We want to add a hexapod positioning platform to the range, about 150 a year. The buyers are university and national-lab optics groups who align mirrors and lenses on an optical table. They buy by tender and measure every promised figure on delivery, so don't lean on typical values. They need ±50 mm in X and Y, ±25 mm in Z, ±15° roll and pitch and ±30° yaw, each with the other axes centred. Speeds are 60 mm/s and 700 mrad/s, with 10 kg centred on a level table. Position readout should be 3 µm or finer in any straight direction. A 70 mm beam has to pass down the middle at mid-travel.

It bolts to M6 holes on a 25 mm grid and stays within a 400 mm circle, with its top no more than 360 mm up at mid-travel. Customers' existing mounts need six M8 on a 230 mm circle, four M6 on a 100 mm square, four M4 on a 126 mm circle and two 8 mm dowel holes on a 210 mm circle. Supply is 24 V, 300 W. Our controller sends logic-level drive signals and reads encoders and limits through one 78-pin high-density D-sub. It has no power stages, so those go in the platform. It's for clean, dry labs; IP20 will do.

If power fails, the load may sink, but slower than 5 mm/s. A lab workshop must be able to swap a faulty leg with hand tools. It ships by ordinary freight and has to arrive with its joints unhurt, under 20 kg in its inner packing so one person can lift it. We're a normal precision-engineering firm: machining, grinding, sheet work, printing and assembly in house, and the usual suppliers for castings, mouldings, forgings, extrusions, springs, heat treatment, plating and circuit boards.

# The design

I start with the stroke, because it decides where the joints go. The customers' 230 mm bolt circle needs a plate of about 250 mm, and it is tempting to put the upper joints near its rim. At 120 mm from the centre, a 15° tilt lifts a joint by 120 × sin 15° = 31 mm. I put them in three pairs, 92 mm out and 21 mm to each side, which is a radius of 94 mm and a lift of 24 mm. The lower pairs stand 150 mm out, also 21 mm to each side, turned 60° from the upper ones.

At home the pins are 265 mm apart in height and 98 mm sideways, so each strut line is 283 mm long and leans 20°. Z travel of 25 mm changes that length by up to 23.6 mm, a level move of 50 mm by 21 mm at most, and the rotations by less than 23 mm. Limits at ±25 mm and hard stops at ±26 mm cover all of it. Upright struts would need less room, but they could neither hold nor measure a sideways move.

**One millimetre per turn**

Moving at 60 mm/s in Z asks 57 mm/s of a strut, and 700 mrad/s of tilt asks about 61 mm/s. A ball screw 8 × 1 covers 65 mm/s at 3,900 rpm. The motor is a 26 mm ironless brushed type, good for 6,400 rpm and 28 mN m. A gearhead of only 2:1 would leave 53 mm/s, so the motor drives the screw directly. The force is 0.028 × 2π / 0.001 × 0.8 = 140 N.

The payload and plate weigh about 113 N, which is 113 / (6 × 0.94) = 20 N a strut at home. With the struts' own moving parts I estimate 24 N, and 78 N in the worst combination of hard stops.

A 2 mm lead looks attractive because it would run slower, but the readout rules it out. The encoder's 512 lines give 2,048 counts a turn, or 0.49 µm. A level move changes the best-placed strut by at least 0.348 × cos 30° = 0.30 of itself, so at home one count means 1.6 µm at the plate. At 2 mm lead that becomes 3.2 µm, over the limit.

Brushed motors also suit the connector. Each strut uses two drive lines, six encoder lines and three switch lines, so six struts take 66 of the 78 contacts. Twelve remain for enable, a power-good signal, stop and ground. Brushless motors would add a drive line and three rotor sensors to each strut, 24 more in all.

**A strut that carries only thrust**

Motor, jaw coupling, bearings and screw lie in line in a 36 mm tube that steps down to 30 mm. A motor beside the screw would need less length, but the struts of a pair start only 42 mm apart. Two angular contact bearings, 6 × 15 × 5, take the thrust in a stainless carrier, clamped by a threaded brass ring. The coupling's spider is 4 mm wide in a 5 mm gap, so no thrust reaches the motor.

The 16 mm push rod runs in an acetal bush at the tube's mouth and on an acetal ring at its own head. Their middles stay 25.5 to 77.5 mm apart over the stroke, so side load goes into them and not into the ball nut. The rod has no key. The nut's turning on the screw is the twist that the strut needs, and the controller corrects the small change in length.

A ring magnet on the rod works Hall switches on a strip in the tube wall, whatever the twist. The reference signal tells which half of the stroke the rod is in, and the first index after its edge is home.

**Joints that swing 54°**

The plate pins swing up to 54° when the struts stand at their hard stops. A ball whose stem is half its diameter, in a cup that wraps 15° past the equator, stops at 90 − 15 − 30 = 45°. I use pin joints instead. With both pins on one centre, one would have to be cut into stubs, so I set the axes 9.5 mm apart. Each is then a whole 5 mm pin through one hardened block, on two needle cages. The controller's geometry has to include the offset.

Each motor can briefly push with about 340 N. Taken as a point load over the 19 mm between the ears, that bends the pin by 340 × 19 / 4 = 1,615 N mm, or about 130 MPa, which is little for hardened bearing steel. Play matters more. Bronze washers with a disc spring behind one of them press the block sideways with 55 N, and the needles are picked to leave at most 2 µm.

The base forks are domes on a round foot, 38 mm across and sunk 17 mm into the base, which puts their pins level with its top face. Those pins rise 18° outward, because the struts lean inward by that much, so each strut stands square to its base pin at home.

**Power stages under a flat deck**

The base is 348 mm across and 33 mm thick. A ring-shaped bay round the 80 mm aperture holds one board with six bridges. Strut sockets and supply inlet come up through a 2 mm deck, and the data connector sits in a recess in the rim. Six motors at 2 A take 12 A for a second, which with the logic comes to 12.5 A × 24 V = 300 W. The bridges then fall back to 0.9 A each.

Each strut's 4.6 mm cable leaves inward and arches over to the far socket of its pair. The near socket would force a tighter loop, and I want five cable diameters, 23 mm. No wire goes to the moving plate.

**Making 150 a year**

Base and plate are milled from 6061. Castings would still need every fork seat, bore and thread machined. Pockets under the base take out about 1 kg. Deck, panel and bottom cover are laser-cut 5052; deck and panel are left bare on the side that earths the connector shells. Forks are turned and milled from stainless 303, one kind for each place. Blocks and pins are 100Cr6, hardened and ground where needles run. At 900 a year the acetal bushes are turned; a mould would still leave their bores to be held to hundredths.

Each strut is built and phased on the bench: joints, screw unit, carrier, rod and tube, then motor, housing and cable. Six struts go into the base and are screwed from below. The plate rests on a stand above them while one strut at a time is run out into its seat and screwed from above.

For freight, foam alone would leave the plate free to hammer its joints. Four 10 mm square posts screw to the base rim and carry a frame of rails, and two screws hold the plate to it, 6 mm under home height. The frame is red so that nobody powers the unit with it on. The foam insert then carries the base.

**Against the brief**

- Travel: met on all six axes by the stroke worked out above. Clearance is tight: with struts at their hard stops I estimate 0.24 mm at the closest place between joint parts. Their tolerances have to be summed against that before release, and the first unit checked.
- Speed: met, 61 mm/s needed and 65 available.
- Payload: not shown yet. The estimated worst of 78 N against 140 N leaves 12 mN m at the motor for the drag of the preloaded nut and bearings, which has to be worked out and capped in the screw's order.
- Readout: met, 1.6 µm at home and 1.8 µm at the top of the Z travel, where the struts stand steepest. The smallest repeatable step depends on friction and play, and is to be tested.
- Beam: met, 80 mm with the plate centred. The opening narrows as the plate moves sideways.
- Size: met, 348 mm across and 320 mm high. At 50 mm of travel the plate's edge reaches 175 mm from the centre. The data lead's plug stands out beyond the rim and needs room of its own. The panel is 35 mm inside the 400 mm circle; whether a longer plug may pass it is a question for the buyer, still open.
- Table and payload holes: met. The base has six 6.6 mm holes on the 25 mm grid, and the plate six M8 on 230 mm, four M6 on a 100 mm square, four M4 on 126 mm and two 8 mm dowel holes on 210 mm.
- Supply and controller connection: met, 24 V, 300 W and the 78-pin connector.
- IP20: met by the closed bay, whose widest gap is 1.2 mm against the 12.5 mm allowed. The struts have no bellows, so dust can reach joints and rods.
- Power failure: to be tested. There is no brake, which keeps the struts short. Relays short the motors, and I estimate that the load sinks at 2.5 mm/s at most, down to the hard stops. Only about 15 N stays up.
- Leg exchange: met for the swap itself, with four M4 screws and one plug. The payload has to come off the plate and the base off the table to reach the screws, and the geometry needs calibrating again. How a lab does that with its own means must be settled before release.
- Packed mass: met, at an estimated 16.6 kg with frame and foam.
- Freight: to be tested with a packed unit.
- Cables: their bend and slack over the whole travel are also to be tested.

design.py (build123d, millimetres) builds the pieces and their assembly, and ends with product, the parts list, where each made piece names the folder of its shop programs. Its other words: bodies: what moves as one, the first standing still; joins: how the copies of a body hold; joints: a tree, each at 0 in the pose drawn; flexible: thin and springy; stops: copies that meet at the end of a range; loops: pins that close a linkage; couples: gears, screws, belts and cables; order: each copy with the way it comes from, and how far; show: about six seconds of the product at work; carries: the load of its use; yearly: how many are made in a year; spec: the ratings, loads, sizes and flows of such a product; drives: what moves each axis; tools: tool points with their payload; unit: two parts of one bought reducer or screw; harnesses: wires and cables with their ends, holds and runs, cut to length. Part 1 of 2:

FILE: design.py
"""Six-strut positioning platform with direct ball-screw drives, as shipped in its transport lock and foam insert."""
import math
from collections import namedtuple

from build123d import *


# Threads: coarse pitch, clearance hole
PITCH = {2: 0.4, 2.5: 0.45, 3: 0.5, 4: 0.7, 5: 0.8, 6: 1, 8: 1.25}
CLEAR = {2: 2.4, 2.5: 2.9, 3: 3.4, 4: 4.5, 5: 5.5, 6: 6.6}
FINE, FINEST = 0.75, 0.5
DRILL_POINT = 140
EDGE = 0.3
LEAD_IN = 0.5

# Base; its X axis runs to the connectors
BASE_D, BASE_T, APERTURE = 348, 33, 80
BASE_TURN = 30
PAIRS = (60, 180, 300)
FOOT_OUT, HALF_PAIR = 150, 21
TABLE_HOLES = [(x, side * y) for x, y in ((137.5, 75), (-12.5, 150), (-137.5, 75)) for side in (-1, 1)]  # M6 optical table, 25 mm grid
TABLE_BORE_D, TABLE_BORE_DEEP = 11, 15
EARTH_AT, INDEX_AT = (144, 56), (-37.5, 150)
DECK_THREAD, PANEL_THREAD, COVER_THREAD, EARTH_THREAD, LOCK_THREAD = 5, 7, 9, 8, 12  # depths
BAY_IN, BAY_OUT, BAY_FLOOR, CHANNEL_W = 46.5, 89.5, 5, 69  # electronics bay
DECK_D, DECK_T, TONGUE_W, DECK_PLAY = 192, 2, 90, 0.3
DECK_RINGS = ((92.5, 30, 6), (43.5, 0, 3))  # radius, first angle, count
TONGUE_SCREWS = [(x, y) for x in (102, 147) for y in (-41, 41)]
PANEL_X, PANEL_W, PANEL_H, PANEL_T, PANEL_SCREW_Y, RECESS_R = 163, 82, 29, 2, 37.5, 4
COVER_IN, COVER_OUT, COVER_T, COVER_RECESS, COVER_HOLE = 88, 131, 2, 2.5, 4  # bottom cover
POCKET_IN, POCKET_OUT, POCKET_TOP, POCKET_R = 97, 126, 29, 8.5  # lightening pockets
POCKETS = {26: (43, 317), 52: (90, 150, 210, 270)}  # span: middle angles
COVER_SCREW_R, COVER_SCREW_ANGLES = 122, (22, 60, 120, 180, 240, 300, 338)
CUBE, CUBE_AT = 25, (-78, 119)

# Moving plate
PLATE_D, PLATE_T = 250, 14
HOME_HEIGHT, SHIPPING_DROP = 320, 6
HEAD_OUT = 92
M8_R, M6_SQUARE, M4_R, M4_ANGLE, LOCATOR_R, LOCATOR_D = 115, 100, 63, 47, 105, 8
PLATE_SEAT, PLATE_LEAD_IN = 5, 1

# Universal joints with offset pins
PIN_D, PIN_PLAY, PIN_OFFSET, PIN_SHORT_OF_SEAT, PIN_THREAD = 5, 0.002, 9.5, 1.4, 5.5  # 5 h5
PIN_SLIT_W, PIN_SLIT_L, EAR_BORE, RETAINER_FREE = 0.4, 3.5, 5.01, 0.2  # the ear's bore is 5 H7
PIN_MOUTH = 2.24 * 3 - 2 * PIN_SHORT_OF_SEAT
BLOCK_W, BLOCK_R, BLOCK_SHOULDER = 18, 6.5, 4
NEEDLES, NEEDLE_D, CAGE_W = 9, 1.5, 8  # two cages to a pin
RACE_D = PIN_D + 2 * NEEDLE_D  # race and pin are gauged, and the needles' grade is picked to leave 0 to 0.002 of play
WASHER_D, WASHER_BORE, WASHER_T, WASHER_SEAT_D = 10.15, 5.1, 1.2, 10.2
DISC_D, DISC_BORE, DISC_T, DISC_FREE, DISC_FITTED = 10, 5.2, 0.25, 0.55, 0.35  # DIN 2093 C 10, which presses with 55 N as fitted
SLOT_W, SLOT_LEAD_IN = 19, 0.7  # the lead-in pushes the sprung washer home
RACE_FROM = WASHER_T - SLOT_W / 2
RACE_TO = -RACE_FROM - DISC_FITTED
EAR_R, SEAT, BALL_SEAT, RETAINER_BORE = 6.5, 15, 18.5, 8  # a seat is where a retainer's head ends
EAR_TOP, ROD_EAR_BEVEL = EAR_R + 0.5, 3
FORK_SCREW_X, FORK_THREAD, FORK_BORE_D, FORK_BORE_DEEP = 13, 6.8, 8, 5.5
DOWEL_D, DOWEL_L, DOWEL_Y, DOWEL_DEEP, DOWEL_PRESS, DOWEL_PLAY = 3, 8, 12, 4.5, 0.03, 0.02
PLATE_DOWEL_OUT, PLATE_DOWEL_DEEP = 2.4, 6
PILOT_PLAY = 0.03
BALL_D, BALL_FOOT, BALL_LEAD_IN, BALL_TILT, SLOT_FLOOR = 38, 17, 1, 18, 8.5
PLATE_FORK_D, PLATE_PIN_DROP = 34, 8
PLATE_SLOT_FLOOR = 10.5  # the rod fork's ear swings clear of it with the struts at their hard stops
STRUT_EARS_D, COLLAR_Z, STRUT_SLOT_FLOOR = 31, 9, 14
ROD_FORK_D, BOWL_Z, NECK_D, NECK_Z, ROD_FORK_L, ROD_SLOT_FLOOR, ROD_EAR_FLARE, SLOT_R = 32, 4, 21, 17, 25, 9, 40, 3

# Strut; heights count from its lower pin
STRUT_D, HOUSING_Z, SEAM_Z, STEP_Z, CARRIER_TOP, MOUTH_Z = 36, 16, 92, 134, 139, 216
STEP_D, TUBE_D, MOUTH_D = 31.6, 30, 27.2
GLAND_Z, GLAND_D, GLAND_L, CABLE_D = 27, 7, 9, 4.6
GLAND_IN, GLAND_SEAT_D, GLAND_BORE, SCREEN_T, CORE_SLIT_W = 7, 9, 5.7, 0.2, 2.5  # the bore takes a cable of up to 5.3 with its screen folded back
BARREL_D, SWAGE_Z, SWAGE_NIP = 7.6, 1, 0.2  # the gland's outer end before it is swaged, where the die begins, and how far it squeezes the jacket
GLAND_FLAT, GLAND_FLAT_W, GLAND_SCREW_X, GLAND_SCREW_L, GLAND_SPOT_Y, SPOT_D = 4.15, 3, -14.5, 4, 8, 3
SEAM_GAP = 0.15  # stays open, so that the housing clamps the adapter's flange
GRUB_Z, GRUB_ANGLES = 89.5, (30, 150, 270)
FOOT_BORE, FOOT_TOP, CAP_BORE, HOUSING_BORE = 26, 32.5, 23, 31.2
CAP_SCREW_R, CAP_SCREW_ANGLE, CAP_THREAD = 15.2, 20, 7
CARRIER_THREAD, SPIGOT_TOP, RELIEF_W, RELIEF = 34, 98, 1.5, 1.2
MOTOR_D, MOTOR_L, MOTOR_Z, MOTOR_BOSS_D, MOTOR_BOSS_L, MOTOR_SCREW_R = 26, 48, 86, 11, 1.5, 8.5
MOTOR_SCREW_BORE, MOTOR_SCREW_GRIP = 4.2, 7
SHAFT_D, SHAFT_FLAT = 4, 1.5
ADAPTER_D, FLANGE_D, ADAPTER_TOP, OUTLET_W, OUTLET_DEEP = 31, 33, 101, 4, 2
CLOCK_R, CLOCK_D, CLOCK_L, CLOCK_PRESS, CLOCK_PLAY = 12, 2.5, 6, 0.02, 0.1  # the dowel that clocks the adapter; it has play in the carrier, as the pilot alone centres
COUPLING_D, COUPLING_Z, HUB_L, JAW_GAP = 10, 89, 5, 0.5
BEARING_BORE, BEARING_D, BEARING_W, BEARING_Z, ABUTMENT_D = 6, 15, 5, 108, 12.5
RING_THREAD, RING_L, RING_NOSE, LOCKNUT_D, LOCKNUT_FLATS, LOCKNUT_L = 20, 6, 1.5, 10.5, 9, 3.5
RING_RECESS_D, RING_FLOOR, RING_SLOT_W, RING_SLOT_DEEP = 16.5, 3, 3, 2
FLOOR_Z, TUBE_BORE = 124, 21.5
TUBE_SCREW_R, TUBE_SCREW_ANGLES, TUBE_SCREW_Z, TUBE_THREAD = 12.9, (50, 140, -140, -50), 109, 6  # the pattern fits one way only
SCREW_D, SCREW_LEAD, NUT_D, NUT_L, NOSE_THREAD, NOSE_L = 8, 1, 16, 14, 14, 8
NUT_FLATS_L, ROD_FLATS_L, FLATS = 3, 5, 14  # for a spanner
STROKE, STOP_D, STOP_L = 52, 10.4, 3  # hard stops
ROD_D, ROD_PLAY, ROD_L = 16, 0.04, 78
ROD_BORE, ROD_BORE_DEEP, STUD_THREAD, STUD_L = 11, 66, 10, 14
LIP_D, LIP_Z, SLEEVE_BORE = 20.5, -10.5, 16.1  # the rod's head reaches down over the nut
GUIDE_Z, GUIDE_L, GUIDE_T, GUIDE_SLIT = -9.5, 6, 1.5, 1
MAGNET_D, MAGNET_BORE, MAGNET_L = 21, 18, 15
BUSH_Z, BUSH_SEAT_Z, SKIRT_Z, BUSH_TOP, SKIRT_T, SKIRT_GROOVE_W = 200, 204, 208.5, 212, 1, 2.5
BARB_D, BARB_L, BARB_GROOVE_D, BARB_GROOVE = 27.8, 1.5, 27.9, (210.2, 212.2)
BUSH_PRESS, BUSH_BORE = 0.08, 16.1  # as turned; the press closes the bore by 0.07, which leaves the rod 0.07 of play
WIRE_WAY_R, WIRE_WAY_D, WIRE_ROOM_L, LEG_L = 12.4, 3.2, 6, 2.5
STRIP_X, STRIP_W, STRIP_T, STRIP_PLAY, STRIP_NECK_W = 12.3, 6.6, 0.8, 0.2, 5.4  # the switch board in its T-slot
STRIP_NOTCH_Z, STRIP_NOTCH_D, STRIP_SCREW_L, STRIP_SCREW_TIP, STRIP_SPOT_Y = 131.5, 1.2, 3, 0.4, 6.2  # its set screw
BOND, ENCODER_BOARD_T, ENCODER_SCREWS = 0.05, 1, ((5, -9), (5, 9))
MOTOR_PINS, MOTOR_PIN_HOLE = [(-10, y) for y in range(-6, 7, 2)], 0.8
SWITCH_SPAN, REF_OVERLAP = 50, 2  # between the limits' trip points; the magnet covers both reference sensors for so far
LEAD_PADS_Z, HEADER_X, SWITCH_HEADER_X = 128.4, -0.5, 6.5
GUIDE_D = TUBE_BORE - ROD_PLAY
MAGNET_Z = GUIDE_Z + GUIDE_L
ROD_HEAD_L = MAGNET_Z + MAGNET_L
CAP_TOP = GLAND_Z - GLAND_SEAT_D / 2 - LEAD_IN
NUT_DROP = NUT_L + ROD_L + ROD_FORK_L
SHOULDER_Z = BEARING_Z + 2 * BEARING_W
LOW_STOP_Z = SHOULDER_Z + RING_FLOOR
SCREW_TOP = LOW_STOP_Z + STROKE + NUT_L + NOSE_L
CARRIER_Z = SEAM_Z + SEAM_GAP
STRIP_L = BUSH_SEAT_Z - FLOOR_Z - STRIP_PLAY
STRIP_SCREW_X = STRIP_X + STRIP_T / 2

# Connectors and main board
SOCKET_OUT, SOCKET_SIDE = 67, 9
DA_W, DA_H, DA_POSTS, DA_SHELL = 39.2, 12.5, 33.3, (24.6, 7.9)  # D-sub shell A, IEC 60807
DD_W, DD_H, DD_POSTS, DD_SHELL = 66.9, 15.4, 61.1, (53.6, 11.9)  # D-sub shell D, IEC 60807
SHELL_L, POST_L, CUTOUT_PLAY = 6, 4.3, 2.2
HOOD_T, HOOD_EAR, HOOD_H, FERRULE_D, PLUG_H = 15.5, 7, 36, 13, 42
HOOD_SEAM, HOOD_SCREW_X, HOOD_SCREW_Z, SHRINK_L = 0.4, 9, 20, 12
FERRULE_SPIGOT_D, FERRULE_SPIGOT_L = 9, 3
LOOP_L, LOOP_TOP = {-1: 182, 1: 195}, {-1: 95, 1: 108}  # a strut cable from gland to sleeve, by its socket's side; long enough to bend on five diameters
JACKET_IN, CORES_L, LEADS_L = 7, 25, (83, 33)  # wiring inside a strut
INLET_X, INLET_THREAD, INLET_H = 137, 12, 14  # M12 x 1
INLET_PIN_R, INLET_PIN_D, INLET_PIN_HOLE, INLET_KEY = 2.9, 1.5, 1.8, -90  # T-coded, IEC 61076-2-111, with its key between pins 1 and 2
BOARD_T, BOARD_PLAY, SOCKET_H, BOARD_LOCK_HOLE = 1.6, 1, 6.4, 3.2
BOARD_Z = BASE_T - DECK_T - SOCKET_H - BOARD_T  # the main board hangs from the deck by its sockets, and is fixed to nothing below
DATA_Z = BOARD_Z - DD_H / 2
DD_ROWS, DD_PITCH, DD_ROW_X, DD_ROW_STEP = (20, 19, 20, 19), 2.41, PANEL_X - 13.5, 2.1  # high-density D-sub 78
DD_LOCKS = [(DD_ROW_X + 1.5 * DD_ROW_STEP, side * DD_POSTS / 2) for side in (-1, 1)]
# A strut cable's cores in the order of the encoder board's header: net, D-sub pin, colour. Each M+ is twisted with an M-, each encoder line with its mate
CORES = [("M+", 1, "red"), ("M+", 9, "red-blue"), ("M-", 2, "black"), ("M-", 10, "grey-pink"), ("GND", 3, "white"), ("+5V", 5, "brown"), ("A+", 7, "green"), ("A-", 14, "yellow"),
         ("B-", 15, "pink"), ("B+", 8, "grey"), ("I+", 6, "white-green"), ("I-", 13, "brown-green"), ("NLIM", 11, "blue"), ("REF", 4, "violet"), ("PLIM", 12, "orange")]
SWITCH_LEADS = {"GND": "white", "+5V": "brown", "NLIM": "blue", "REF": "violet", "PLIM": "orange"}

# Transport lock and foam
BAR, LOCK_TURN, POST_ANGLE, RAIL_END = 10, -52, 22, 5.5
POST_FOOT, POST_SCREW_D, POST_SCREW_Z = 5, 5, 16
FOAM_W, FOAM_CORNER, FOAM_T, FOAM_FLOOR, FOAM_NOTCH_W, FOAM_NOTCH_R, FOAM_PLAY = 560, 50, 100, 52, 30, 187, 0.5
POST_R = (BASE_D + BAR) / 2
POST_ANGLES = (POST_ANGLE, 180 - POST_ANGLE, 180 + POST_ANGLE, -POST_ANGLE)
RIM_HOLES = [LOCK_TURN - BASE_TURN + angle for angle in POST_ANGLES]
POST_X, POST_Y = POST_R * math.cos(math.radians(POST_ANGLE)), POST_R * math.sin(math.radians(POST_ANGLE))
LOCK_Z = HOME_HEIGHT - SHIPPING_DROP
RAIL_HOLE_X = math.sqrt(M8_R**2 - POST_Y**2)
SHIPPING_YAW = (LOCK_TURN - BASE_TURN - math.degrees(math.asin(POST_Y / M8_R))) % 60  # brings two M8 holes under the rails

LOW = (Align.CENTER, Align.CENTER, Align.MIN)
HIGH = (Align.CENTER, Align.CENTER, Align.MAX)


def polar(radius, angle):
    return radius * math.cos(math.radians(angle)), radius * math.sin(math.radians(angle))


def point_height(d):
    return d / 2 / math.tan(math.radians(DRILL_POINT / 2))


SIDES = [(pair, side) for pair in PAIRS for side in (-1, 1)]  # of the sockets; each strut stands on the other side of its pair
FEET = [Rot(0, 0, pair) * Pos(FOOT_OUT, -side * HALF_PAIR) for pair, side in SIDES]
HEADS = [Rot(0, 0, pair - 60 * side) * Pos(HEAD_OUT, side * HALF_PAIR) * Rot(0, 0, -30 * side) for pair, side in SIDES]
SOCKETS = [Rot(0, 0, pair) * Pos(SOCKET_OUT, side * SOCKET_SIDE) for pair, side in SIDES]
DECK_SCREWS = [polar(r, first + 360 / count * k) for r, first, count in DECK_RINGS for k in range(count)] + TONGUE_SCREWS
MOTOR_SCREWS = [polar(MOTOR_SCREW_R, angle) for angle in (60, 180, 300)]
CLOCK_AT = polar(CLOCK_R, 90)
TUBE_SCREWS = [polar(TUBE_SCREW_R, angle) for angle in TUBE_SCREW_ANGLES]
CAP_SCREWS = [polar(CAP_SCREW_R, end + side * CAP_SCREW_ANGLE) for end in (0, 180) for side in (-1, 1)]
COVER_SCREWS = [polar(COVER_SCREW_R, angle) for angle in COVER_SCREW_ANGLES]
INLET_PINS = [(INLET_X + x, y) for x, y in (polar(INLET_PIN_R, INLET_KEY - 45 + 90 * k) for k in range(4))]
PAYLOAD_HOLES = {8: [polar(M8_R, 60 * k) for k in range(6)], 6: [(x * M6_SQUARE / 2, y * M6_SQUARE / 2) for x, y in ((1, 1), (-1, 1), (-1, -1), (1, -1))],
                 4: [polar(M4_R, M4_ANGLE + 90 * k) for k in range(4)]}


def chamfered(corners):
    """Corners (diameter, z) or (diameter, z, chamfer) of a turned outline, as points (diameter, z)."""
    points = []
    for k, (d, z, *size) in enumerate(corners):
        if not size:
            points.append((d, z))
            continue
        for other in (corners[k - 1], corners[(k + 1) % len(corners)]):
            share = size[0] / math.hypot((other[0] - d) / 2, other[1] - z)
            points.append((d + (other[0] - d) * share, z + (other[1] - z) * share))
    return points


def half_section(*corners):
    with BuildSketch(Plane.XZ) as section:
        with BuildLine():
            Polyline(*[(d / 2, z) for d, z in chamfered(corners)], close=True)
        make_face()
    return section.sketch


def relief(thread, z, width=RELIEF_W, less=RELIEF):
    """A groove in an outside diameter, such as the run-out of a thread, from z upward."""
    return half_section((thread - less, z), (thread + 1, z), (thread + 1, z + width), (thread - less, z + width))


def blind_hole(d, depth, drill, beyond):
    """A tapped or reamed hole below z = 0, with the drilled hole that runs on beyond it."""
    with BuildPart() as hole:
        revolve(half_section((0, 0), (d, 0), (d, -depth), (drill, -depth), (drill, -depth - beyond), (0, -depth - beyond - point_height(drill))), Axis.Z)
    return hole.part


def tapped(d, depth):
    return blind_hole(d, depth, d - PITCH[d], 2 * PITCH[d])


def reamed(d, depth):
    return blind_hole(d, depth, round(d - 0.2, 1), 0.7)


def set_screw_hole(d, spot_y, end_y):
    """A tapped hole along Y, under a spot face in a round wall."""
    with BuildPart() as hole:
        with Locations(Pos(0, spot_y) * Rot(-90, 0, 0)):
            add(tapped(d, spot_y - end_y))
            Cylinder(SPOT_D / 2, STRUT_D / 2, align=LOW)
    return hole.part


def fork_seat(d, depth, lead_in):
    with BuildPart() as seat:
        revolve(half_section((0, 0), (d + 2 * lead_in, 0), (d, -lead_in), (d, -depth), (0, -depth)), Axis.Z)
    return seat.part


def retainer_seat():
    with BuildPart() as seat:
        tip = -2.24 * 3 / 2 - RETAINER_FREE
        revolve(half_section((0, tip), (RETAINER_BORE, tip + RETAINER_BORE / 2), (RETAINER_BORE, 6), (0, 6)), Axis.Z)
    return seat.part


def pin_bore(seat):
    """The reamed bore through both ears, along X, with a countersink that clears each retainer's head."""
    with BuildPart() as bore:
        Cylinder(EAR_BORE / 2, 2 * seat, rotation=(0, 90, 0))
        with Locations(*[Rot(0, way, 0) * Pos(0, 0, seat) for way in (-90, 90)]):
            add(retainer_seat())
    return bore.part


def fork_slot(floor, radius=0, tilt=0, crown=EAR_R):
    """Its mouth opens at 45 degrees below the ears' crown."""
    with BuildSketch(Plane.XZ) as slot:
        with Locations(Rot(0, 0, tilt) * Pos(0, -floor)):
            Rectangle(SLOT_W, 40, align=(Align.CENTER, Align.MIN))
        if radius:
            fillet(slot.vertices(), radius)
        with Locations(Rot(0, 0, tilt) * Pos(0, crown - SLOT_LEAD_IN)):
            Polygon((-SLOT_W / 2, 0), (SLOT_W / 2, 0), (SLOT_W / 2 + 2, 2), (-SLOT_W / 2 - 2, 2), align=None)
    return slot.sketch


def spanner_flats(z, length):
    """What is cut away from z upward."""
    with BuildPart() as waste:
        with Locations((0, 0, z)):
            with GridLocations(2 * FLATS, 0, 2, 1):
                Box(FLATS, FLATS, length, align=LOW)
    return waste.part


def ear_waste(root, flare=0):
    """What is cut away round a fork's ears, seen along the pin."""
    y, z = polar(EAR_R, flare)
    foot = y + (z + root) * math.tan(math.radians(flare))
    with BuildSketch(Plane.YZ) as waste:
        with BuildLine():
            Polyline((y, z), (foot, -root), (30, -root), (30, 20), (-30, 20), (-30, -root), (-foot, -root), (-y, z))
            ThreePointArc((-y, z), (0, EAR_R), (y, z))
        make_face()
    return waste.sketch


def d_shape(size, more=0):
    """The outline of a D-sub shell."""
    with BuildSketch() as shell:
        Trapezoid(size[0] + more + 1, size[1] + more, 80)
        fillet(shell.vertices(), 2.5 + more / 2)
    return shell.sketch


# Base and moving plate

def lightening_pocket(span):
    with BuildSketch() as pocket:
        Circle(POCKET_OUT)
        Circle(POCKET_IN, mode=Mode.SUBTRACT)
        Polygon((0, 0), polar(BASE_D, -span / 2), polar(BASE_D, span / 2), align=None, mode=Mode.INTERSECT)
        fillet([corner for corner in pocket.vertices() if abs(corner.Y) > 1], POCKET_R)
    return pocket.sketch


def make_base_plate():
    with BuildPart() as base:
        revolve(half_section((APERTURE, 0, LEAD_IN), (BASE_D, 0, LEAD_IN), (BASE_D, BASE_T, LEAD_IN), (APERTURE, BASE_T)), Axis.Z)
        with BuildSketch(Plane.XY.offset(BASE_T)):  # seat of the deck
            Circle(DECK_D / 2)
            Rectangle(BASE_D, TONGUE_W, align=(Align.MIN, Align.CENTER))
        extrude(amount=-DECK_T, mode=Mode.SUBTRACT)
        with BuildSketch(Plane.XY.offset(BAY_FLOOR)):  # electronics bay
            Circle(BAY_OUT)
            Rectangle(BASE_D, CHANNEL_W, align=(Align.MIN, Align.CENTER))
            Circle(BAY_IN, mode=Mode.SUBTRACT)
        extrude(amount=BASE_T, mode=Mode.SUBTRACT)
        with BuildSketch():  # recess of the connector panel
            with Locations((PANEL_X, 0)):
                RectangleRounded(30, TONGUE_W, RECESS_R, align=(Align.MIN, Align.CENTER))
        extrude(amount=BASE_T, mode=Mode.SUBTRACT)
        with BuildSketch():  # seat of the bottom cover
            Circle(COVER_OUT)
            Circle(COVER_IN, mode=Mode.SUBTRACT)
        extrude(amount=COVER_RECESS, mode=Mode.SUBTRACT)
        with BuildSketch():
            for span, middles in POCKETS.items():
                with Locations(*[Rot(0, 0, middle) for middle in middles]):
                    add(lightening_pocket(span))
        extrude(amount=POCKET_TOP, mode=Mode.SUBTRACT)
        with Locations(*FEET):
            with Locations((0, 0, BASE_T)):
                add(fork_seat(BALL_D, BALL_FOOT, BALL_LEAD_IN), mode=Mode.SUBTRACT)
            with Locations((0, DOWEL_Y, BASE_T - BALL_FOOT)):
                add(reamed(DOWEL_D - DOWEL_PRESS, DOWEL_DEEP), mode=Mode.SUBTRACT)
            with Locations(*[Pos(x, 0) * Rot(180, 0, 0) for x in (-FORK_SCREW_X, FORK_SCREW_X)]):
                CounterBoreHole(CLEAR[4] / 2, FORK_BORE_D / 2, FORK_BORE_DEEP, BASE_T)
        with Locations(Pos(0, 0, BASE_T)):
            with Locations(*TABLE_HOLES):
                CounterBoreHole(CLEAR[6] / 2, TABLE_BORE_D / 2, TABLE_BORE_DEEP)
            with Locations(EARTH_AT):
                add(tapped(4, EARTH_THREAD), mode=Mode.SUBTRACT)
            with Locations(INDEX_AT):
                add(reamed(DOWEL_D, DOWEL_DEEP), mode=Mode.SUBTRACT)
        with Locations(*[(x, y, BASE_T - DECK_T) for x, y in DECK_SCREWS]):
            add(tapped(2, DECK_THREAD), mode=Mode.SUBTRACT)
        with Locations(*[Pos(x, y, COVER_RECESS) * Rot(180, 0, 0) for x, y in COVER_SCREWS]):
            add(tapped(3, COVER_THREAD), mode=Mode.SUBTRACT)
        with Locations(*[Pos(PANEL_X, y, DATA_Z) * Rot(0, 90, 0) for y in (-PANEL_SCREW_Y, PANEL_SCREW_Y)]):
            add(tapped(2.5, PANEL_THREAD), mode=Mode.SUBTRACT)
        with Locations(*[Rot(0, 0, angle) * Pos(BASE_D / 2, 0, POST_SCREW_Z) * Rot(0, 90, 0) for angle in RIM_HOLES]):
            add(tapped(POST_SCREW_D, LOCK_THREAD), mode=Mode.SUBTRACT)
    return base.part


def make_moving_plate():
    with BuildPart() as plate:
        revolve(half_section((APERTURE, 0, LEAD_IN), (PLATE_D, 0, LEAD_IN), (PLATE_D, PLATE_T, LEAD_IN), (APERTURE, PLATE_T, LEAD_IN)), Axis.Z)
        with Locations(*HEADS):
            with Locations(Rot(180, 0, 0)):
                add(fork_seat(PLATE_FORK_D, PLATE_SEAT, PLATE_LEAD_IN), mode=Mode.SUBTRACT)
                with Locations((0, DOWEL_Y, -PLATE_SEAT)):
                    add(reamed(DOWEL_D - DOWEL_PRESS, PLATE_DOWEL_DEEP), mode=Mode.SUBTRACT)
            with Locations((-FORK_SCREW_X, 0, PLATE_T), (FORK_SCREW_X, 0, PLATE_T)):
                CounterBoreHole(CLEAR[4] / 2, FORK_BORE_D / 2, FORK_BORE_DEEP)
        for d, holes in PAYLOAD_HOLES.items():
            with Locations(*[(x, y, PLATE_T) for x, y in holes]):
                CounterSinkHole(d / 2, d / 2 + LEAD_IN, counter_sink_angle=90)
        with PolarLocations(LOCATOR_R, 2, 90):
            Hole(LOCATOR_D / 2)
    return plate.part


def make_deck():
    """Its underside is bare metal, and bonds the sockets' flanges to the base."""
    with BuildPart() as deck:
        with BuildSketch():
            Circle(DECK_D / 2 - DECK_PLAY)
            Rectangle(BASE_D, TONGUE_W - 2 * DECK_PLAY, align=(Align.MIN, Align.CENTER))
            Circle(BASE_D / 2 - DECK_PLAY, mode=Mode.INTERSECT)
            Circle(APERTURE / 2, mode=Mode.SUBTRACT)
            with Locations(*SOCKETS):
                add(d_shape(DA_SHELL, CUTOUT_PLAY), mode=Mode.SUBTRACT)
                SlotCenterToCenter(DA_POSTS, CLEAR[3], mode=Mode.SUBTRACT)
            with Locations((INLET_X, 0)):
                Circle(INLET_THREAD / 2 + DECK_PLAY, mode=Mode.SUBTRACT)
        extrude(amount=DECK_T)
        with Locations(*[(x, y, DECK_T) for x, y in DECK_SCREWS]):
            CounterSinkHole(CLEAR[2] / 2, 1.12 * 2, counter_sink_angle=90)
    return deck.part


def make_bottom_cover():
    with BuildPart() as cover:
        with BuildSketch():
            Circle(COVER_OUT - 0.5)
            Circle(COVER_IN + 0.5, mode=Mode.SUBTRACT)
        extrude(amount=COVER_T)
        with Locations(*[(x, y, COVER_T) for x, y in COVER_SCREWS]):
            CounterSinkHole(COVER_HOLE / 2, 1.12 * 3, counter_sink_angle=90)
    return cover.part


def make_connector_panel():
    """Its back is bare metal, like its seat; the play of its holes lets it follow the main board's height."""
    with BuildPart() as panel:
        with BuildSketch():
            RectangleRounded(PANEL_W, PANEL_H, 1)
            add(d_shape(DD_SHELL, CUTOUT_PLAY), mode=Mode.SUBTRACT)
            SlotCenterToCenter(DD_POSTS, CLEAR[3], mode=Mode.SUBTRACT)
            with GridLocations(2 * PANEL_SCREW_Y, 0, 2, 1):
                Circle(CLEAR[2.5] / 2, mode=Mode.SUBTRACT)
        extrude(amount=PANEL_T)
    return panel.part


def make_axis_cube():
    with BuildPart() as cube:
        Box(CUBE, CUBE, CUBE, align=LOW)
        chamfer(cube.edges().group_by(Axis.Z)[-1], LEAD_IN)
    return cube.part


# Joints; a fork's pin lies along X through its origin, and its ears point to +Z

BALL_R = (BALL_D - PILOT_PLAY) / 2
BALL_CROWN = math.sqrt(BALL_R**2 - (SLOT_W / 2) ** 2)
PLATE_FORK_FOOT = PLATE_PIN_DROP + PLATE_SEAT
DOWEL_HOLE = DOWEL_D + DOWEL_PLAY


def make_base_fork():
    with BuildPart() as fork:
        with BuildSketch(Plane.XZ):
            with BuildLine():
                Polyline((0, BALL_R), (0, -BALL_FOOT), (BALL_R - LEAD_IN, -BALL_FOOT), (BALL_R, LEAD_IN - BALL_FOOT), (BALL_R, 0))
                CenterArc((0, 0), BALL_R, 0, 90)
            make_face()
        revolve(axis=Axis.Z)
        extrude(fork_slot(SLOT_FLOOR, tilt=BALL_TILT, crown=BALL_CROWN), BALL_D, both=True, mode=Mode.SUBTRACT)
        add(pin_bore(BALL_SEAT), rotation=(0, -BALL_TILT, 0), mode=Mode.SUBTRACT)
        with Locations(Pos(0, 0, -BALL_FOOT) * Rot(0, 180, 0)):
            with GridLocations(2 * FORK_SCREW_X, 0, 2, 1):
                add(tapped(4, FORK_THREAD), mode=Mode.SUBTRACT)
            with Locations((0, DOWEL_Y)):
                add(reamed(DOWEL_HOLE, DOWEL_DEEP), mode=Mode.SUBTRACT)
                CounterSinkHole(DOWEL_HOLE / 2, DOWEL_HOLE / 2 + LEAD_IN, 1, 90)
    return fork.part


def make_plate_fork():
    with BuildPart() as fork:
        d = PLATE_FORK_D - PILOT_PLAY
        revolve(half_section((0, -PLATE_FORK_FOOT), (d, -PLATE_FORK_FOOT, LEAD_IN), (d, EAR_TOP), (0, EAR_TOP)), Axis.Z)
        extrude(fork_slot(PLATE_SLOT_FLOOR), d, both=True, mode=Mode.SUBTRACT)
        extrude(ear_waste(SLOT_FLOOR), d, both=True, mode=Mode.SUBTRACT)
        add(pin_bore(SEAT), mode=Mode.SUBTRACT)
        with Locations(Pos(0, 0, -PLATE_FORK_FOOT) * Rot(0, 180, 0)):
            with GridLocations(2 * FORK_SCREW_X, 0, 2, 1):
                add(tapped(4, FORK_THREAD), mode=Mode.SUBTRACT)
            with Locations((0, DOWEL_Y)):
                CounterSinkHole(DOWEL_HOLE / 2, DOWEL_HOLE / 2 + LEAD_IN, counter_sink_angle=90)
    return fork.part


CAP_D = FOOT_BORE - PILOT_PLAY
CAP_OUTSIDE = [(CAP_BORE, -CAP_TOP), (CAP_D, -CAP_TOP, EDGE), (CAP_D, -HOUSING_Z), (STRUT_D, -HOUSING_Z), (STRUT_D, -COLLAR_Z - 1)]
CAP_EARS = [(0, EAR_TOP), (STRUT_EARS_D, EAR_TOP, 2), (STRUT_EARS_D, -COLLAR_Z), (STRUT_D - 2, -COLLAR_Z), (STRUT_D, -COLLAR_Z - 1)]
CAP_FLOOR = HOUSING_Z + 1.5
CAP_HOLES = [(y, x) for x, y in CAP_SCREWS]


def make_strut_fork():
    """Its spigot centres it and ends short of the gland; four screws clock it."""
    with BuildPart() as fork:
        revolve(half_section((0, -CAP_FLOOR), (CAP_BORE, -CAP_FLOOR), *CAP_OUTSIDE, *CAP_EARS[-2::-1]), Axis.Z)
        extrude(fork_slot(STRUT_SLOT_FLOOR, SLOT_R), STRUT_D, both=True, mode=Mode.SUBTRACT)
        extrude(ear_waste(COLLAR_Z), STRUT_D, both=True, mode=Mode.SUBTRACT)
        add(pin_bore(SEAT), mode=Mode.SUBTRACT)
        with Locations(*[(x, y, LEAD_IN - STRUT_SLOT_FLOOR) for x, y in CAP_HOLES]):
            CounterSinkHole(CLEAR[2] / 2, 1.12 * 2 + LEAD_IN, counter_sink_angle=90)
    return fork.part


BOWL_R = ((NECK_Z - BOWL_Z) ** 2 + ((ROD_FORK_D - NECK_D) / 2) ** 2) / (ROD_FORK_D - NECK_D)


def make_rod_fork():
    with BuildPart() as fork:
        with BuildSketch(Plane.XZ):
            with BuildLine():
                outline = chamfered([(ROD_FORK_D, -BOWL_Z), (ROD_FORK_D, EAR_TOP, ROD_EAR_BEVEL), (STUD_THREAD, EAR_TOP), (STUD_THREAD, -ROD_FORK_L), (NECK_D, -ROD_FORK_L, LEAD_IN), (NECK_D, -NECK_Z)])
                Polyline(*[(d / 2, z) for d, z in outline])
                RadiusArc((NECK_D / 2, -NECK_Z), (ROD_FORK_D / 2, -BOWL_Z), -BOWL_R)
            make_face()
        revolve(axis=Axis.Z)
        extrude(fork_slot(ROD_SLOT_FLOOR, SLOT_R), ROD_FORK_D, both=True, mode=Mode.SUBTRACT)
        extrude(ear_waste(NECK_Z, ROD_EAR_FLARE), ROD_FORK_D, both=True, mode=Mode.SUBTRACT)
        add(pin_bore(SEAT), mode=Mode.SUBTRACT)
    return fork.part


def block_end():
    """Where a flank of the block's rounded end starts and meets the round, seen along that end's pin."""
    reach = math.hypot(BLOCK_W / 2, BLOCK_SHOULDER)
    angle = math.degrees(math.atan2(BLOCK_SHOULDER, BLOCK_W / 2) - math.acos(BLOCK_R / reach))
    return (BLOCK_W / 2, BLOCK_SHOULDER), polar(BLOCK_R, angle)


def race():
    """A block's bore, with a recess for a washer at each end; the deeper one takes the disc spring too."""
    with BuildPart() as bore:
        revolve(half_section((0, -SLOT_W / 2), (WASHER_SEAT_D, -SLOT_W / 2), (WASHER_SEAT_D, RACE_FROM), (RACE_D, RACE_FROM, EDGE),
                             (RACE_D, RACE_TO, EDGE), (WASHER_SEAT_D, RACE_TO), (WASHER_SEAT_D, SLOT_W / 2), (0, SLOT_W / 2)), Axis.Z)
    return bore.part


def make_joint_block():
    (w, shoulder), (x, y) = block_end()
    with BuildPart() as block:
        for plane, mode in ((Plane.YZ, Mode.ADD), (Plane((0, 0, PIN_OFFSET), (1, 0, 0), (0, 1, 0)), Mode.INTERSECT)):
            with BuildSketch(plane.offset(-w)):
                with BuildLine():
                    Polyline((x, y), (w, shoulder), (w, 20), (-w, 20), (-w, shoulder), (-x, y))
                    ThreePointArc((-x, y), (0, -BLOCK_R), (x, y))
                make_face()
            extrude(amount=BLOCK_W, mode=mode)
        with Locations(Rot(0, 90, 0), Pos(0, 0, PIN_OFFSET) * Rot(-90, 0, 0)):
            add(race(), mode=Mode.SUBTRACT)
    return block.part


def make_thrust_washer():
    with BuildPart() as washer:
        revolve(half_section((WASHER_BORE, 0), (WASHER_D, 0), (WASHER_D, WASHER_T, EDGE), (WASHER_BORE, WASHER_T)), Axis.Z)
    return washer.part


def joint_pin(seat):
    """A retainer, at 0.8 N m, seats in the pin alone and spreads its slit end tight in the ear; it does not draw the ears together."""
    half, d = seat - PIN_SHORT_OF_SEAT, PIN_D - PIN_PLAY
    with BuildPart() as pin:
        revolve(half_section((0, -half), (d, -half, EDGE), (d, half, EDGE), (0, half)), Axis.Z)
        with Locations(Pos(0, 0, half), Pos(0, 0, -half) * Rot(180, 0, 0)):
            add(tapped(3, PIN_THREAD), mode=Mode.SUBTRACT)
            CounterSinkHole(3 / 2, PIN_MOUTH / 2, 1, 90)
            for turn in (0, 90):
                Box(PIN_SLIT_W, 2 * PIN_D, PIN_SLIT_L, rotation=(0, 0, turn), align=HIGH, mode=Mode.SUBTRACT)
    return pin.part


def make_long_pin():
    return joint_pin(BALL_SEAT)


def make_short_pin():
    return joint_pin(SEAT)


# Strut; the fixed and the turning pieces have the lower pin as their origin, the rod and the nut their shoulder

HOUSING_OUTSIDE = [(HOUSING_BORE, SPIGOT_TOP), (CARRIER_THREAD, SPIGOT_TOP, LEAD_IN), (CARRIER_THREAD, SEAM_Z), (STRUT_D, SEAM_Z, 0.2), (STRUT_D, HOUSING_Z)]


def make_motor_housing():
    with BuildPart() as housing:
        revolve(half_section(*HOUSING_OUTSIDE, (FOOT_BORE, HOUSING_Z, EDGE), (FOOT_BORE, FOOT_TOP, EDGE), (HOUSING_BORE, FOOT_TOP)), Axis.Z)
        revolve(relief(CARRIER_THREAD, SEAM_Z), Axis.Z, mode=Mode.SUBTRACT)
        with BuildSketch(Plane.YZ):  # the gland's hole, and the slit by which the cores of a finished lead are laid into it
            with Locations((0, GLAND_Z)):
                Circle(GLAND_SEAT_D / 2)
                Rectangle(CORE_SLIT_W, GLAND_Z, align=(Align.CENTER, Align.MAX))
        extrude(amount=-STRUT_D, mode=Mode.SUBTRACT)
        with Locations((GLAND_SCREW_X, 0, GLAND_Z)):
            add(set_screw_hole(2.5, GLAND_SPOT_Y, GLAND_FLAT), mode=Mode.SUBTRACT)
        with Locations(*[Pos(x, y, HOUSING_Z) * Rot(180, 0, 0) for x, y in CAP_SCREWS]):
            add(tapped(2, CAP_THREAD), mode=Mode.SUBTRACT)
        with Locations(*[Rot(0, 0, angle) * Pos(0, 0, GRUB_Z) * Rot(0, 90, 0) for angle in GRUB_ANGLES]):
            Cylinder(2.5 / 2, STRUT_D, align=LOW, mode=Mode.SUBTRACT)
    return housing.part


def make_bearing_carrier():
    with BuildPart() as carrier:
        revolve(half_section(
            (CARRIER_THREAD, CARRIER_Z), (STRUT_D, CARRIER_Z, 0.2), (STRUT_D, STEP_Z), (STEP_D, CARRIER_TOP), (TUBE_D, CARRIER_TOP, EDGE), (TUBE_D, FLOOR_Z),
            (RING_THREAD, FLOOR_Z), (RING_THREAD, SHOULDER_Z), (BEARING_D, SHOULDER_Z, EDGE), (BEARING_D, BEARING_Z), (ABUTMENT_D, BEARING_Z), (ABUTMENT_D, ADAPTER_TOP),
            (FLANGE_D, ADAPTER_TOP), (FLANGE_D, SPIGOT_TOP + 1), (CARRIER_THREAD, SPIGOT_TOP + 1)), Axis.Z)
        with Locations((WIRE_WAY_R, 0, FLOOR_Z)):
            Hole(WIRE_WAY_D / 2)
        with Locations(*[Pos(x, y, ADAPTER_TOP) * Rot(180, 0, 0) for x, y in TUBE_SCREWS]):
            CounterBoreHole(CLEAR[2] / 2, MOTOR_SCREW_BORE / 2, TUBE_SCREW_Z - ADAPTER_TOP)
        with Locations(Pos(*CLOCK_AT, ADAPTER_TOP) * Rot(180, 0, 0)):
            add(reamed(CLOCK_D + CLOCK_PLAY, CLOCK_L / 2 + 0.5), mode=Mode.SUBTRACT)
    return carrier.part


TUBE_OUT_D = TUBE_D - PILOT_PLAY
TUBE_INSIDE = [(TUBE_OUT_D, MOUTH_Z), (MOUTH_D, MOUTH_Z, EDGE), (MOUTH_D, BUSH_SEAT_Z), (TUBE_BORE, BUSH_SEAT_Z), (TUBE_BORE, FLOOR_Z)]


def t_slot_side(half):
    return [(TUBE_BORE / 2 - 2, STRIP_NECK_W / 2), (STRIP_X - BOND, STRIP_NECK_W / 2), (STRIP_X - BOND, half), (STRIP_X + STRIP_T + BOND, half)]


T_SLOT = [*[(x, -y) for x, y in t_slot_side(STRIP_W / 2)], *t_slot_side(STRIP_W / 2 + STRIP_PLAY)[::-1]]


def make_upper_tube():
    """The rod's guide ring runs in its bore, and the switch board slides into the T-slot beside that; a set screw, which the carrier covers, clamps it against the slot's far wall."""
    with BuildPart() as tube:
        revolve(half_section((TUBE_OUT_D, FLOOR_Z, EDGE), (TUBE_OUT_D, MOUTH_Z, EDGE), *TUBE_INSIDE[1:-1], (TUBE_BORE, FLOOR_Z, EDGE)), Axis.Z)
        with Locations((0, 0, BARB_GROOVE[0])):
            Cylinder(BARB_GROOVE_D / 2, BARB_GROOVE[1] - BARB_GROOVE[0], align=LOW, mode=Mode.SUBTRACT)
        with BuildSketch(Plane.XY.offset(FLOOR_Z)):
            Polygon(*T_SLOT, align=None)
        extrude(amount=BUSH_SEAT_Z - FLOOR_Z, mode=Mode.SUBTRACT)
        with Locations((WIRE_WAY_R, 0, FLOOR_Z)):  # room for the leads
            Cylinder(WIRE_WAY_D / 2, WIRE_ROOM_L, align=LOW, mode=Mode.SUBTRACT)
        with Locations(*[Pos(x, y, FLOOR_Z) * Rot(180, 0, 0) for x, y in TUBE_SCREWS]):
            add(tapped(2, TUBE_THREAD), mode=Mode.SUBTRACT)
        with Locations((STRIP_SCREW_X, 0, STRIP_NOTCH_Z)):
            add(set_screw_hole(2, STRIP_SPOT_Y, STRIP_NECK_W / 2), mode=Mode.SUBTRACT)
    return tube.part


ADAPTER_OUTSIDE = [(MOTOR_BOSS_D, MOTOR_Z), (ADAPTER_D, MOTOR_Z, LEAD_IN), (ADAPTER_D, SPIGOT_TOP), (FLANGE_D - PILOT_PLAY, SPIGOT_TOP)]


def make_motor_adapter():
    """The switch leads pass inside its wall, so the housing's set screws may bear anywhere round it."""
    with BuildPart() as adapter:
        revolve(half_section((MOTOR_BOSS_D, MOTOR_Z, EDGE), *ADAPTER_OUTSIDE[1:], (FLANGE_D - PILOT_PLAY, ADAPTER_TOP, LEAD_IN), (MOTOR_BOSS_D, ADAPTER_TOP)), Axis.Z)
        with Locations(*[(x, y, ADAPTER_TOP) for x, y in MOTOR_SCREWS]):
            CounterBoreHole(CLEAR[2] / 2, MOTOR_SCREW_BORE / 2, ADAPTER_TOP - MOTOR_Z - MOTOR_SCREW_GRIP)
        with Locations((WIRE_WAY_R, 0, ADAPTER_TOP)):
            Hole(WIRE_WAY_D / 2)
        with BuildSketch(Plane.XY.offset(MOTOR_Z)):  # the leads' outlet over the motor's edge
            with Locations((WIRE_WAY_R + OUTLET_W / 2, 0)):
                SlotCenterToCenter(OUTLET_W, OUTLET_W)
        extrude(amount=OUTLET_DEEP, mode=Mode.SUBTRACT)
        with Locations((*CLOCK_AT, ADAPTER_TOP)):
            add(reamed(CLOCK_D - CLOCK_PRESS, CLOCK_L / 2 + 0.5), mode=Mode.SUBTRACT)
    return adapter.part


RING_OUTSIDE = [(ABUTMENT_D, 0), (BEARING_D - 0.2, 0), (BEARING_D - 0.2, RING_NOSE), (RING_THREAD, RING_NOSE, LEAD_IN), (RING_THREAD, RING_L)]


def make_clamp_ring():
    """The ball nut dips into it; a tube key that passes over the nut takes the slots in its rim."""
    with BuildPart() as ring:
        revolve(half_section(*RING_OUTSIDE, (RING_RECESS_D, RING_L), (RING_RECESS_D, RING_FLOOR), (ABUTMENT_D, RING_FLOOR)), Axis.Z)
        with Locations((0, 0, RING_L)):
            Box(2 * RING_THREAD, RING_SLOT_W, RING_SLOT_DEEP, align=HIGH, mode=Mode.SUBTRACT)
    return ring.part


MAGNET_SEAT_D, GUIDE_SEAT_D = MAGNET_BORE - BOND, GUIDE_D - 2 * GUIDE_T
ROD_OUTSIDE = [(0, ROD_L + STUD_L), (STUD_THREAD, ROD_L + STUD_L, 0.7), (STUD_THREAD, ROD_L), (ROD_D - ROD_PLAY, ROD_L, LEAD_IN), (ROD_D - ROD_PLAY, ROD_HEAD_L),
               (MAGNET_SEAT_D, ROD_HEAD_L, LEAD_IN), (MAGNET_SEAT_D, MAGNET_Z), (GUIDE_SEAT_D, MAGNET_Z), (GUIDE_SEAT_D, GUIDE_Z), (LIP_D, GUIDE_Z), (LIP_D, LIP_Z)]
ROD_THREAD_DEEP = NOSE_L + 1


def make_push_rod():
    with BuildPart() as rod:
        revolve(half_section(*ROD_OUTSIDE, (SLEEVE_BORE, LIP_Z, EDGE), (SLEEVE_BORE, 0), (NOSE_THREAD, 0), (NOSE_THREAD, ROD_THREAD_DEEP),
                             (ROD_BORE, ROD_THREAD_DEEP), (ROD_BORE, ROD_BORE_DEEP), (0, ROD_BORE_DEEP + point_height(ROD_BORE))), Axis.Z)
        revolve(relief(STUD_THREAD, ROD_L, 2, 1.5), Axis.Z, mode=Mode.SUBTRACT)
        add(spanner_flats(ROD_L - ROD_FLATS_L, ROD_FLATS_L), mode=Mode.SUBTRACT)
    return rod.part


def make_guide_ring():
    """The rod's second bearing, between its lip and the magnet; the slit lets it grow with heat."""
    with BuildPart() as guide:
        revolve(half_section((GUIDE_SEAT_D, 0), (GUIDE_D, 0), (GUIDE_D, GUIDE_L - BOND, EDGE), (GUIDE_SEAT_D, GUIDE_L - BOND)), Axis.Z)
        Box(GUIDE_D, GUIDE_SLIT, GUIDE_L, align=(Align.MAX, Align.CENTER, Align.MIN), mode=Mode.SUBTRACT)
    return guide.part


BUSH_D = MOUTH_D + BUSH_PRESS
BUSH_NOSE_D = TUBE_BORE - 0.2
BUSH_OUTSIDE = [(BUSH_BORE, BUSH_Z), (BUSH_NOSE_D, BUSH_Z, LEAD_IN), (BUSH_NOSE_D, BUSH_SEAT_Z), (BUSH_D, BUSH_SEAT_Z, 0.2), (BUSH_D, BUSH_TOP - BARB_L), (BARB_D, BUSH_TOP - EDGE), (BARB_D, BUSH_TOP)]
SKIRT_R = BUSH_D / 2 - SKIRT_T


def make_guide_bush():
    """It shuts the switch board's slot, and the barb on its skirt snaps into the tube."""
    with BuildPart() as bush:
        revolve(half_section((BUSH_BORE, BUSH_Z, LEAD_IN), *BUSH_OUTSIDE[1:], (BUSH_BORE, BUSH_TOP)), Axis.Z)
        with BuildSketch(Plane.XY.offset(SKIRT_Z)):
            Circle(SKIRT_R)
            Circle(SKIRT_R - SKIRT_GROOVE_W, mode=Mode.SUBTRACT)
        extrude(amount=BUSH_TOP - SKIRT_Z, mode=Mode.SUBTRACT)
    return bush.part

def make_lock_nut():
    with BuildPart() as nut:
        Cylinder(LOCKNUT_D / 2, LOCKNUT_L, align=LOW)
        Hole(BEARING_BORE / 2)
        Box(LOCKNUT_FLATS, 2 * LOCKNUT_D, 4 * LOCKNUT_L, mode=Mode.INTERSECT)
    return nut.part


GLAND_OUT_D = GLAND_SEAT_D - PILOT_PLAY
GLAND_FLAT_Z = -STRUT_D / 2 - GLAND_SCREW_X
GLAND_SHANK = [(GLAND_BORE, -GLAND_IN), (GLAND_OUT_D, -GLAND_IN, EDGE), (GLAND_OUT_D, 0), (BARREL_D, 0)]


def cable_gland(barrel, bore):
    with BuildPart() as gland:
        revolve(half_section((GLAND_BORE, -GLAND_IN, EDGE), *GLAND_SHANK[1:], (barrel, SWAGE_Z), (barrel, GLAND_L, EDGE), (bore, GLAND_L, EDGE), (bore, SWAGE_Z), (GLAND_BORE, 0)), Axis.Z)
        with Locations((0, GLAND_FLAT, GLAND_FLAT_Z)):
            Box(GLAND_D, GLAND_D, GLAND_FLAT_W, align=(Align.CENTER, Align.MIN, Align.CENTER), mode=Mode.SUBTRACT)
    return gland.part


def make_cable_gland():
    """Its barrel is swaged onto the cable's jacket and folded-back screen. A set screw on its sunk flat, at 0.15 N m, locks it against turning and pulling, and presses it on the housing's bare hole, which earths the screen."""
    return cable_gland(GLAND_D, CABLE_D + 2 * SCREEN_T - SWAGE_NIP)


def make_tip_stop():
    with BuildPart() as stop:
        Cylinder(STOP_D / 2, STOP_L, align=HIGH)
        chamfer(stop.edges().group_by(Axis.Z)[-1], LEAD_IN)
        CounterSinkHole(CLEAR[3] / 2, 1.12 * 3, counter_sink_angle=90)
    return stop.part


# Boards

def make_main_board():
    with BuildPart() as board:
        with BuildSketch() as outline:
            Circle(BAY_OUT - BOARD_PLAY)
            Rectangle(PANEL_X - 2 * BOARD_PLAY, CHANNEL_W - 2 * BOARD_PLAY, align=(Align.MIN, Align.CENTER))
            fillet(outline.vertices(), 1)
            Circle(BAY_IN + BOARD_PLAY, mode=Mode.SUBTRACT)
            with Locations(*SOCKETS):
                with GridLocations(DA_POSTS, 0, 2, 1):
                    Circle(BOARD_LOCK_HOLE / 2, mode=Mode.SUBTRACT)
            with Locations(*INLET_PINS):
                Circle(INLET_PIN_HOLE / 2, mode=Mode.SUBTRACT)
            with Locations(*DD_LOCKS):
                Circle(BOARD_LOCK_HOLE / 2, mode=Mode.SUBTRACT)
        extrude(amount=BOARD_T)
    return board.part


def make_encoder_board():
    with BuildPart() as board:
        with BuildSketch():
            Circle(MOTOR_D / 2)
            with Locations(*ENCODER_SCREWS):
                Circle(2.2 / 2, mode=Mode.SUBTRACT)
            with Locations(*MOTOR_PINS):
                Circle(MOTOR_PIN_HOLE / 2, mode=Mode.SUBTRACT)
        extrude(amount=ENCODER_BOARD_T)
    return board.part


def make_switch_board():
    with BuildPart() as board:
        with BuildSketch():
            Rectangle(STRIP_L, STRIP_W, align=(Align.MIN, Align.CENTER))
            RectangleRounded(2 * LEG_L, WIRE_WAY_D, 1, mode=Mode.SUBTRACT)  # the leads leave between its two legs
            with Locations((STRIP_NOTCH_Z - FLOOR_Z, STRIP_W / 2)):  # seat of the set screw's cone
                Circle(STRIP_NOTCH_D / 2, mode=Mode.SUBTRACT)
        extrude(amount=STRIP_T)
    return board.part


# Transport lock and packing

def make_lock_post():
    with BuildPart() as post:
        with Locations((0, 0, POST_FOOT)):
            Box(BAR, BAR, LOCK_Z - POST_FOOT, align=LOW)
        with Locations((0, 0, LOCK_Z)):
            add(tapped(6, LOCK_THREAD), mode=Mode.SUBTRACT)
        with Locations(Pos(0, 0, POST_SCREW_Z) * Rot(0, 90, 0)):
            Hole(CLEAR[POST_SCREW_D] / 2)
    return post.part


def make_long_rail():
    with BuildPart() as rail:
        Box(2 * (POST_X + RAIL_END), BAR, BAR, align=LOW)
        with GridLocations(2 * POST_X, 0, 2, 1):
            Hole(CLEAR[6] / 2)
        with Locations((RAIL_HOLE_X, 0)):
            Hole(6 / 2)
    return rail.part


def make_short_rail():
    with BuildPart() as rail:
        Box(2 * (POST_Y + RAIL_END), BAR, BAR, align=LOW)
        with GridLocations(2 * POST_Y, 0, 2, 1):
            Hole(CLEAR[6] / 2)
    return rail.part


def make_foam_insert():
    with BuildPart() as foam:
        Box(FOAM_W, FOAM_W, FOAM_T, align=LOW)
        chamfer(foam.edges().filter_by(Axis.Z), FOAM_CORNER)
        with BuildSketch(Plane.XY.offset(FOAM_FLOOR)):
            Circle(BASE_D / 2 + FOAM_PLAY)
            for angle in (-POST_ANGLE, POST_ANGLE):
                SlotCenterToCenter(2 * FOAM_NOTCH_R, FOAM_NOTCH_W, rotation=angle)
        extrude(amount=FOAM_T, mode=Mode.SUBTRACT)
    return foam.part


# Bought units

def make_motor():
    """Its rear face is the encoder's plastic cap, on which the encoder board lies."""
    with BuildPart() as motor:
        rear = MOTOR_Z - MOTOR_L
        revolve(half_section((0, rear), (MOTOR_D, rear, EDGE), (MOTOR_D, MOTOR_Z, EDGE), (MOTOR_BOSS_D - 0.02, MOTOR_Z), (MOTOR_BOSS_D - 0.02, MOTOR_Z + MOTOR_BOSS_L, EDGE),
                             (SHAFT_D + 0.04, MOTOR_Z + MOTOR_BOSS_L), (SHAFT_D + 0.04, MOTOR_Z - 6), (22, MOTOR_Z - 6), (22, rear + 12), (SHAFT_D + 0.04, rear + 12), (SHAFT_D + 0.04, rear + 3), (0, rear + 3)), Axis.Z)
        with Locations(*[(x, y, MOTOR_Z) for x, y in MOTOR_SCREWS], *[(x, y, rear) for x, y in ENCODER_SCREWS]):
            Hole(2 / 2, 4)
        with Locations(*[(x, y, rear) for x, y in MOTOR_PINS]):
            Cylinder(0.3, 2, align=HIGH)
    return motor.part


def make_motor_rotor():
    with BuildPart() as rotor:
        rear, end = MOTOR_Z - MOTOR_L, COUPLING_Z + HUB_L
        revolve(half_section((0, rear + 4), (SHAFT_D, rear + 4), (SHAFT_D, rear + 12.1), (21, rear + 12.1), (21, MOTOR_Z - 6.1), (SHAFT_D, MOTOR_Z - 6.1), (SHAFT_D, end, EDGE), (0, end)), Axis.Z)
        with Locations((SHAFT_FLAT, 0, end)):
            Box(SHAFT_D, SHAFT_D, HUB_L, align=(Align.MIN, Align.CENTER, Align.MAX), mode=Mode.SUBTRACT)
    return rotor.part


def sectors(angles, span, inner):
    with BuildSketch() as jaws:
        for angle in angles:
            Polygon(polar(inner / 2, angle - span / 2), polar(COUPLING_D, angle - span / 2), polar(COUPLING_D, angle + span / 2), polar(inner / 2, angle + span / 2), align=None)
        Circle(COUPLING_D / 2, mode=Mode.INTERSECT)
    return jaws.sketch


def make_coupling_hub():
    with BuildPart() as hub:
        Cylinder(COUPLING_D / 2, HUB_L, align=LOW)
        extrude(sectors((0, 180), 45, 4.6), 2 * HUB_L - JAW_GAP)
        Hole(SHAFT_D / 2 + 0.005)
        with Locations(Pos(0, 0, HUB_L / 2) * Rot(0, 90, 0)):
            Cylinder(2 / 2, COUPLING_D, align=LOW, mode=Mode.SUBTRACT)
    return hub.part


def make_coupling_spider():
    """It stands clear of both hubs and shaft ends, so no thrust reaches the motor's bearings."""
    with BuildPart() as spider:
        with BuildSketch():
            Circle(COUPLING_D / 2 - 0.1)
            add(sectors((0, 90, 180, 270), 45, 4.4), mode=Mode.SUBTRACT)
        extrude(amount=HUB_L - 2 * JAW_GAP)
    return spider.part


def make_ball_screw():
    end, journal = COUPLING_Z + 2 * HUB_L, COUPLING_Z + 3 * HUB_L
    with BuildPart() as screw:
        revolve(half_section((0, end), (SHAFT_D, end, EDGE), (SHAFT_D, journal), (BEARING_BORE, journal, EDGE), (BEARING_BORE, SHOULDER_Z), (SCREW_D, SHOULDER_Z), (SCREW_D, SCREW_TOP, EDGE), (0, SCREW_TOP)), Axis.Z)
        with Locations((SHAFT_FLAT, 0, end)):
            Box(SHAFT_D, SHAFT_D, HUB_L, align=(Align.MIN, Align.CENTER, Align.MIN), mode=Mode.SUBTRACT)
        with Locations((0, 0, SCREW_TOP)):
            Hole(3 / 2, 7)
    return screw.part


def make_ball_nut():
    with BuildPart() as nut:
        revolve(half_section((SCREW_D + 0.06, -NUT_L), (NUT_D, -NUT_L, LEAD_IN), (NUT_D, 0), (NOSE_THREAD, 0), (NOSE_THREAD, NOSE_L, LEAD_IN), (SCREW_D + 0.06, NOSE_L)), Axis.Z)
        add(spanner_flats(-NUT_L, NUT_FLATS_L), mode=Mode.SUBTRACT)
    return nut.part


def ring(bore, outside, width):
    with BuildPart() as part:
        Cylinder(outside / 2, width, align=LOW)
        Hole(bore / 2)
    return part.part


def make_bearing_inner_ring():
    with BuildPart() as inner:
        add(ring(BEARING_BORE, 8.9, BEARING_W))
        with Locations((0, 0, 1.3)):  # the row of balls in its cage
            add(ring(8, 12.86, BEARING_W - 2.6))
    return inner.part


def make_bearing_outer_ring():
    with BuildPart() as outer:
        revolve(half_section((12.1, 0), (BEARING_D, 0, 0.2), (BEARING_D, BEARING_W, 0.2), (12.1, BEARING_W), (12.1, BEARING_W - 1.28), (12.9, BEARING_W - 1.28), (12.9, 1.28), (12.1, 1.28)), Axis.Z)
    return outer.part


def make_needle_cage():
    with BuildPart() as cage:
        Cylinder(RACE_D / 2 - 0.4, CAGE_W - 0.2)
        Hole(PIN_D / 2 + 0.4)
        with PolarLocations((RACE_D - NEEDLE_D) / 2, NEEDLES):
            Cylinder(NEEDLE_D / 2 - 0.01, CAGE_W - 2)
    return cage.part


def make_disc_spring():
    """At its free height; the washer presses it down to DISC_FITTED."""
    with BuildPart() as disc:
        revolve(half_section((DISC_D, 0), (DISC_D, DISC_T), (DISC_BORE, DISC_FREE), (DISC_BORE, DISC_FREE - DISC_T)), Axis.Z)
    return disc.part


def make_strut_socket():
    with BuildPart() as socket:
        with BuildSketch():
            RectangleRounded(DA_W, DA_H, 1)
        extrude(amount=-1)
        Box(DA_SHELL[0] + 3, DA_H - 2, SOCKET_H, align=HIGH)
        extrude(d_shape(DA_SHELL), SHELL_L)
        with GridLocations(DA_POSTS, 0, 2, 1):
            Cylinder(2.6, SOCKET_H, align=HIGH)
            Cylinder(BOARD_LOCK_HOLE / 2 - 0.1, SOCKET_H + BOARD_T + 1.5, align=HIGH)  # board locks, soldered
            Hole(3 / 2, SOCKET_H - 1)
    return socket.part
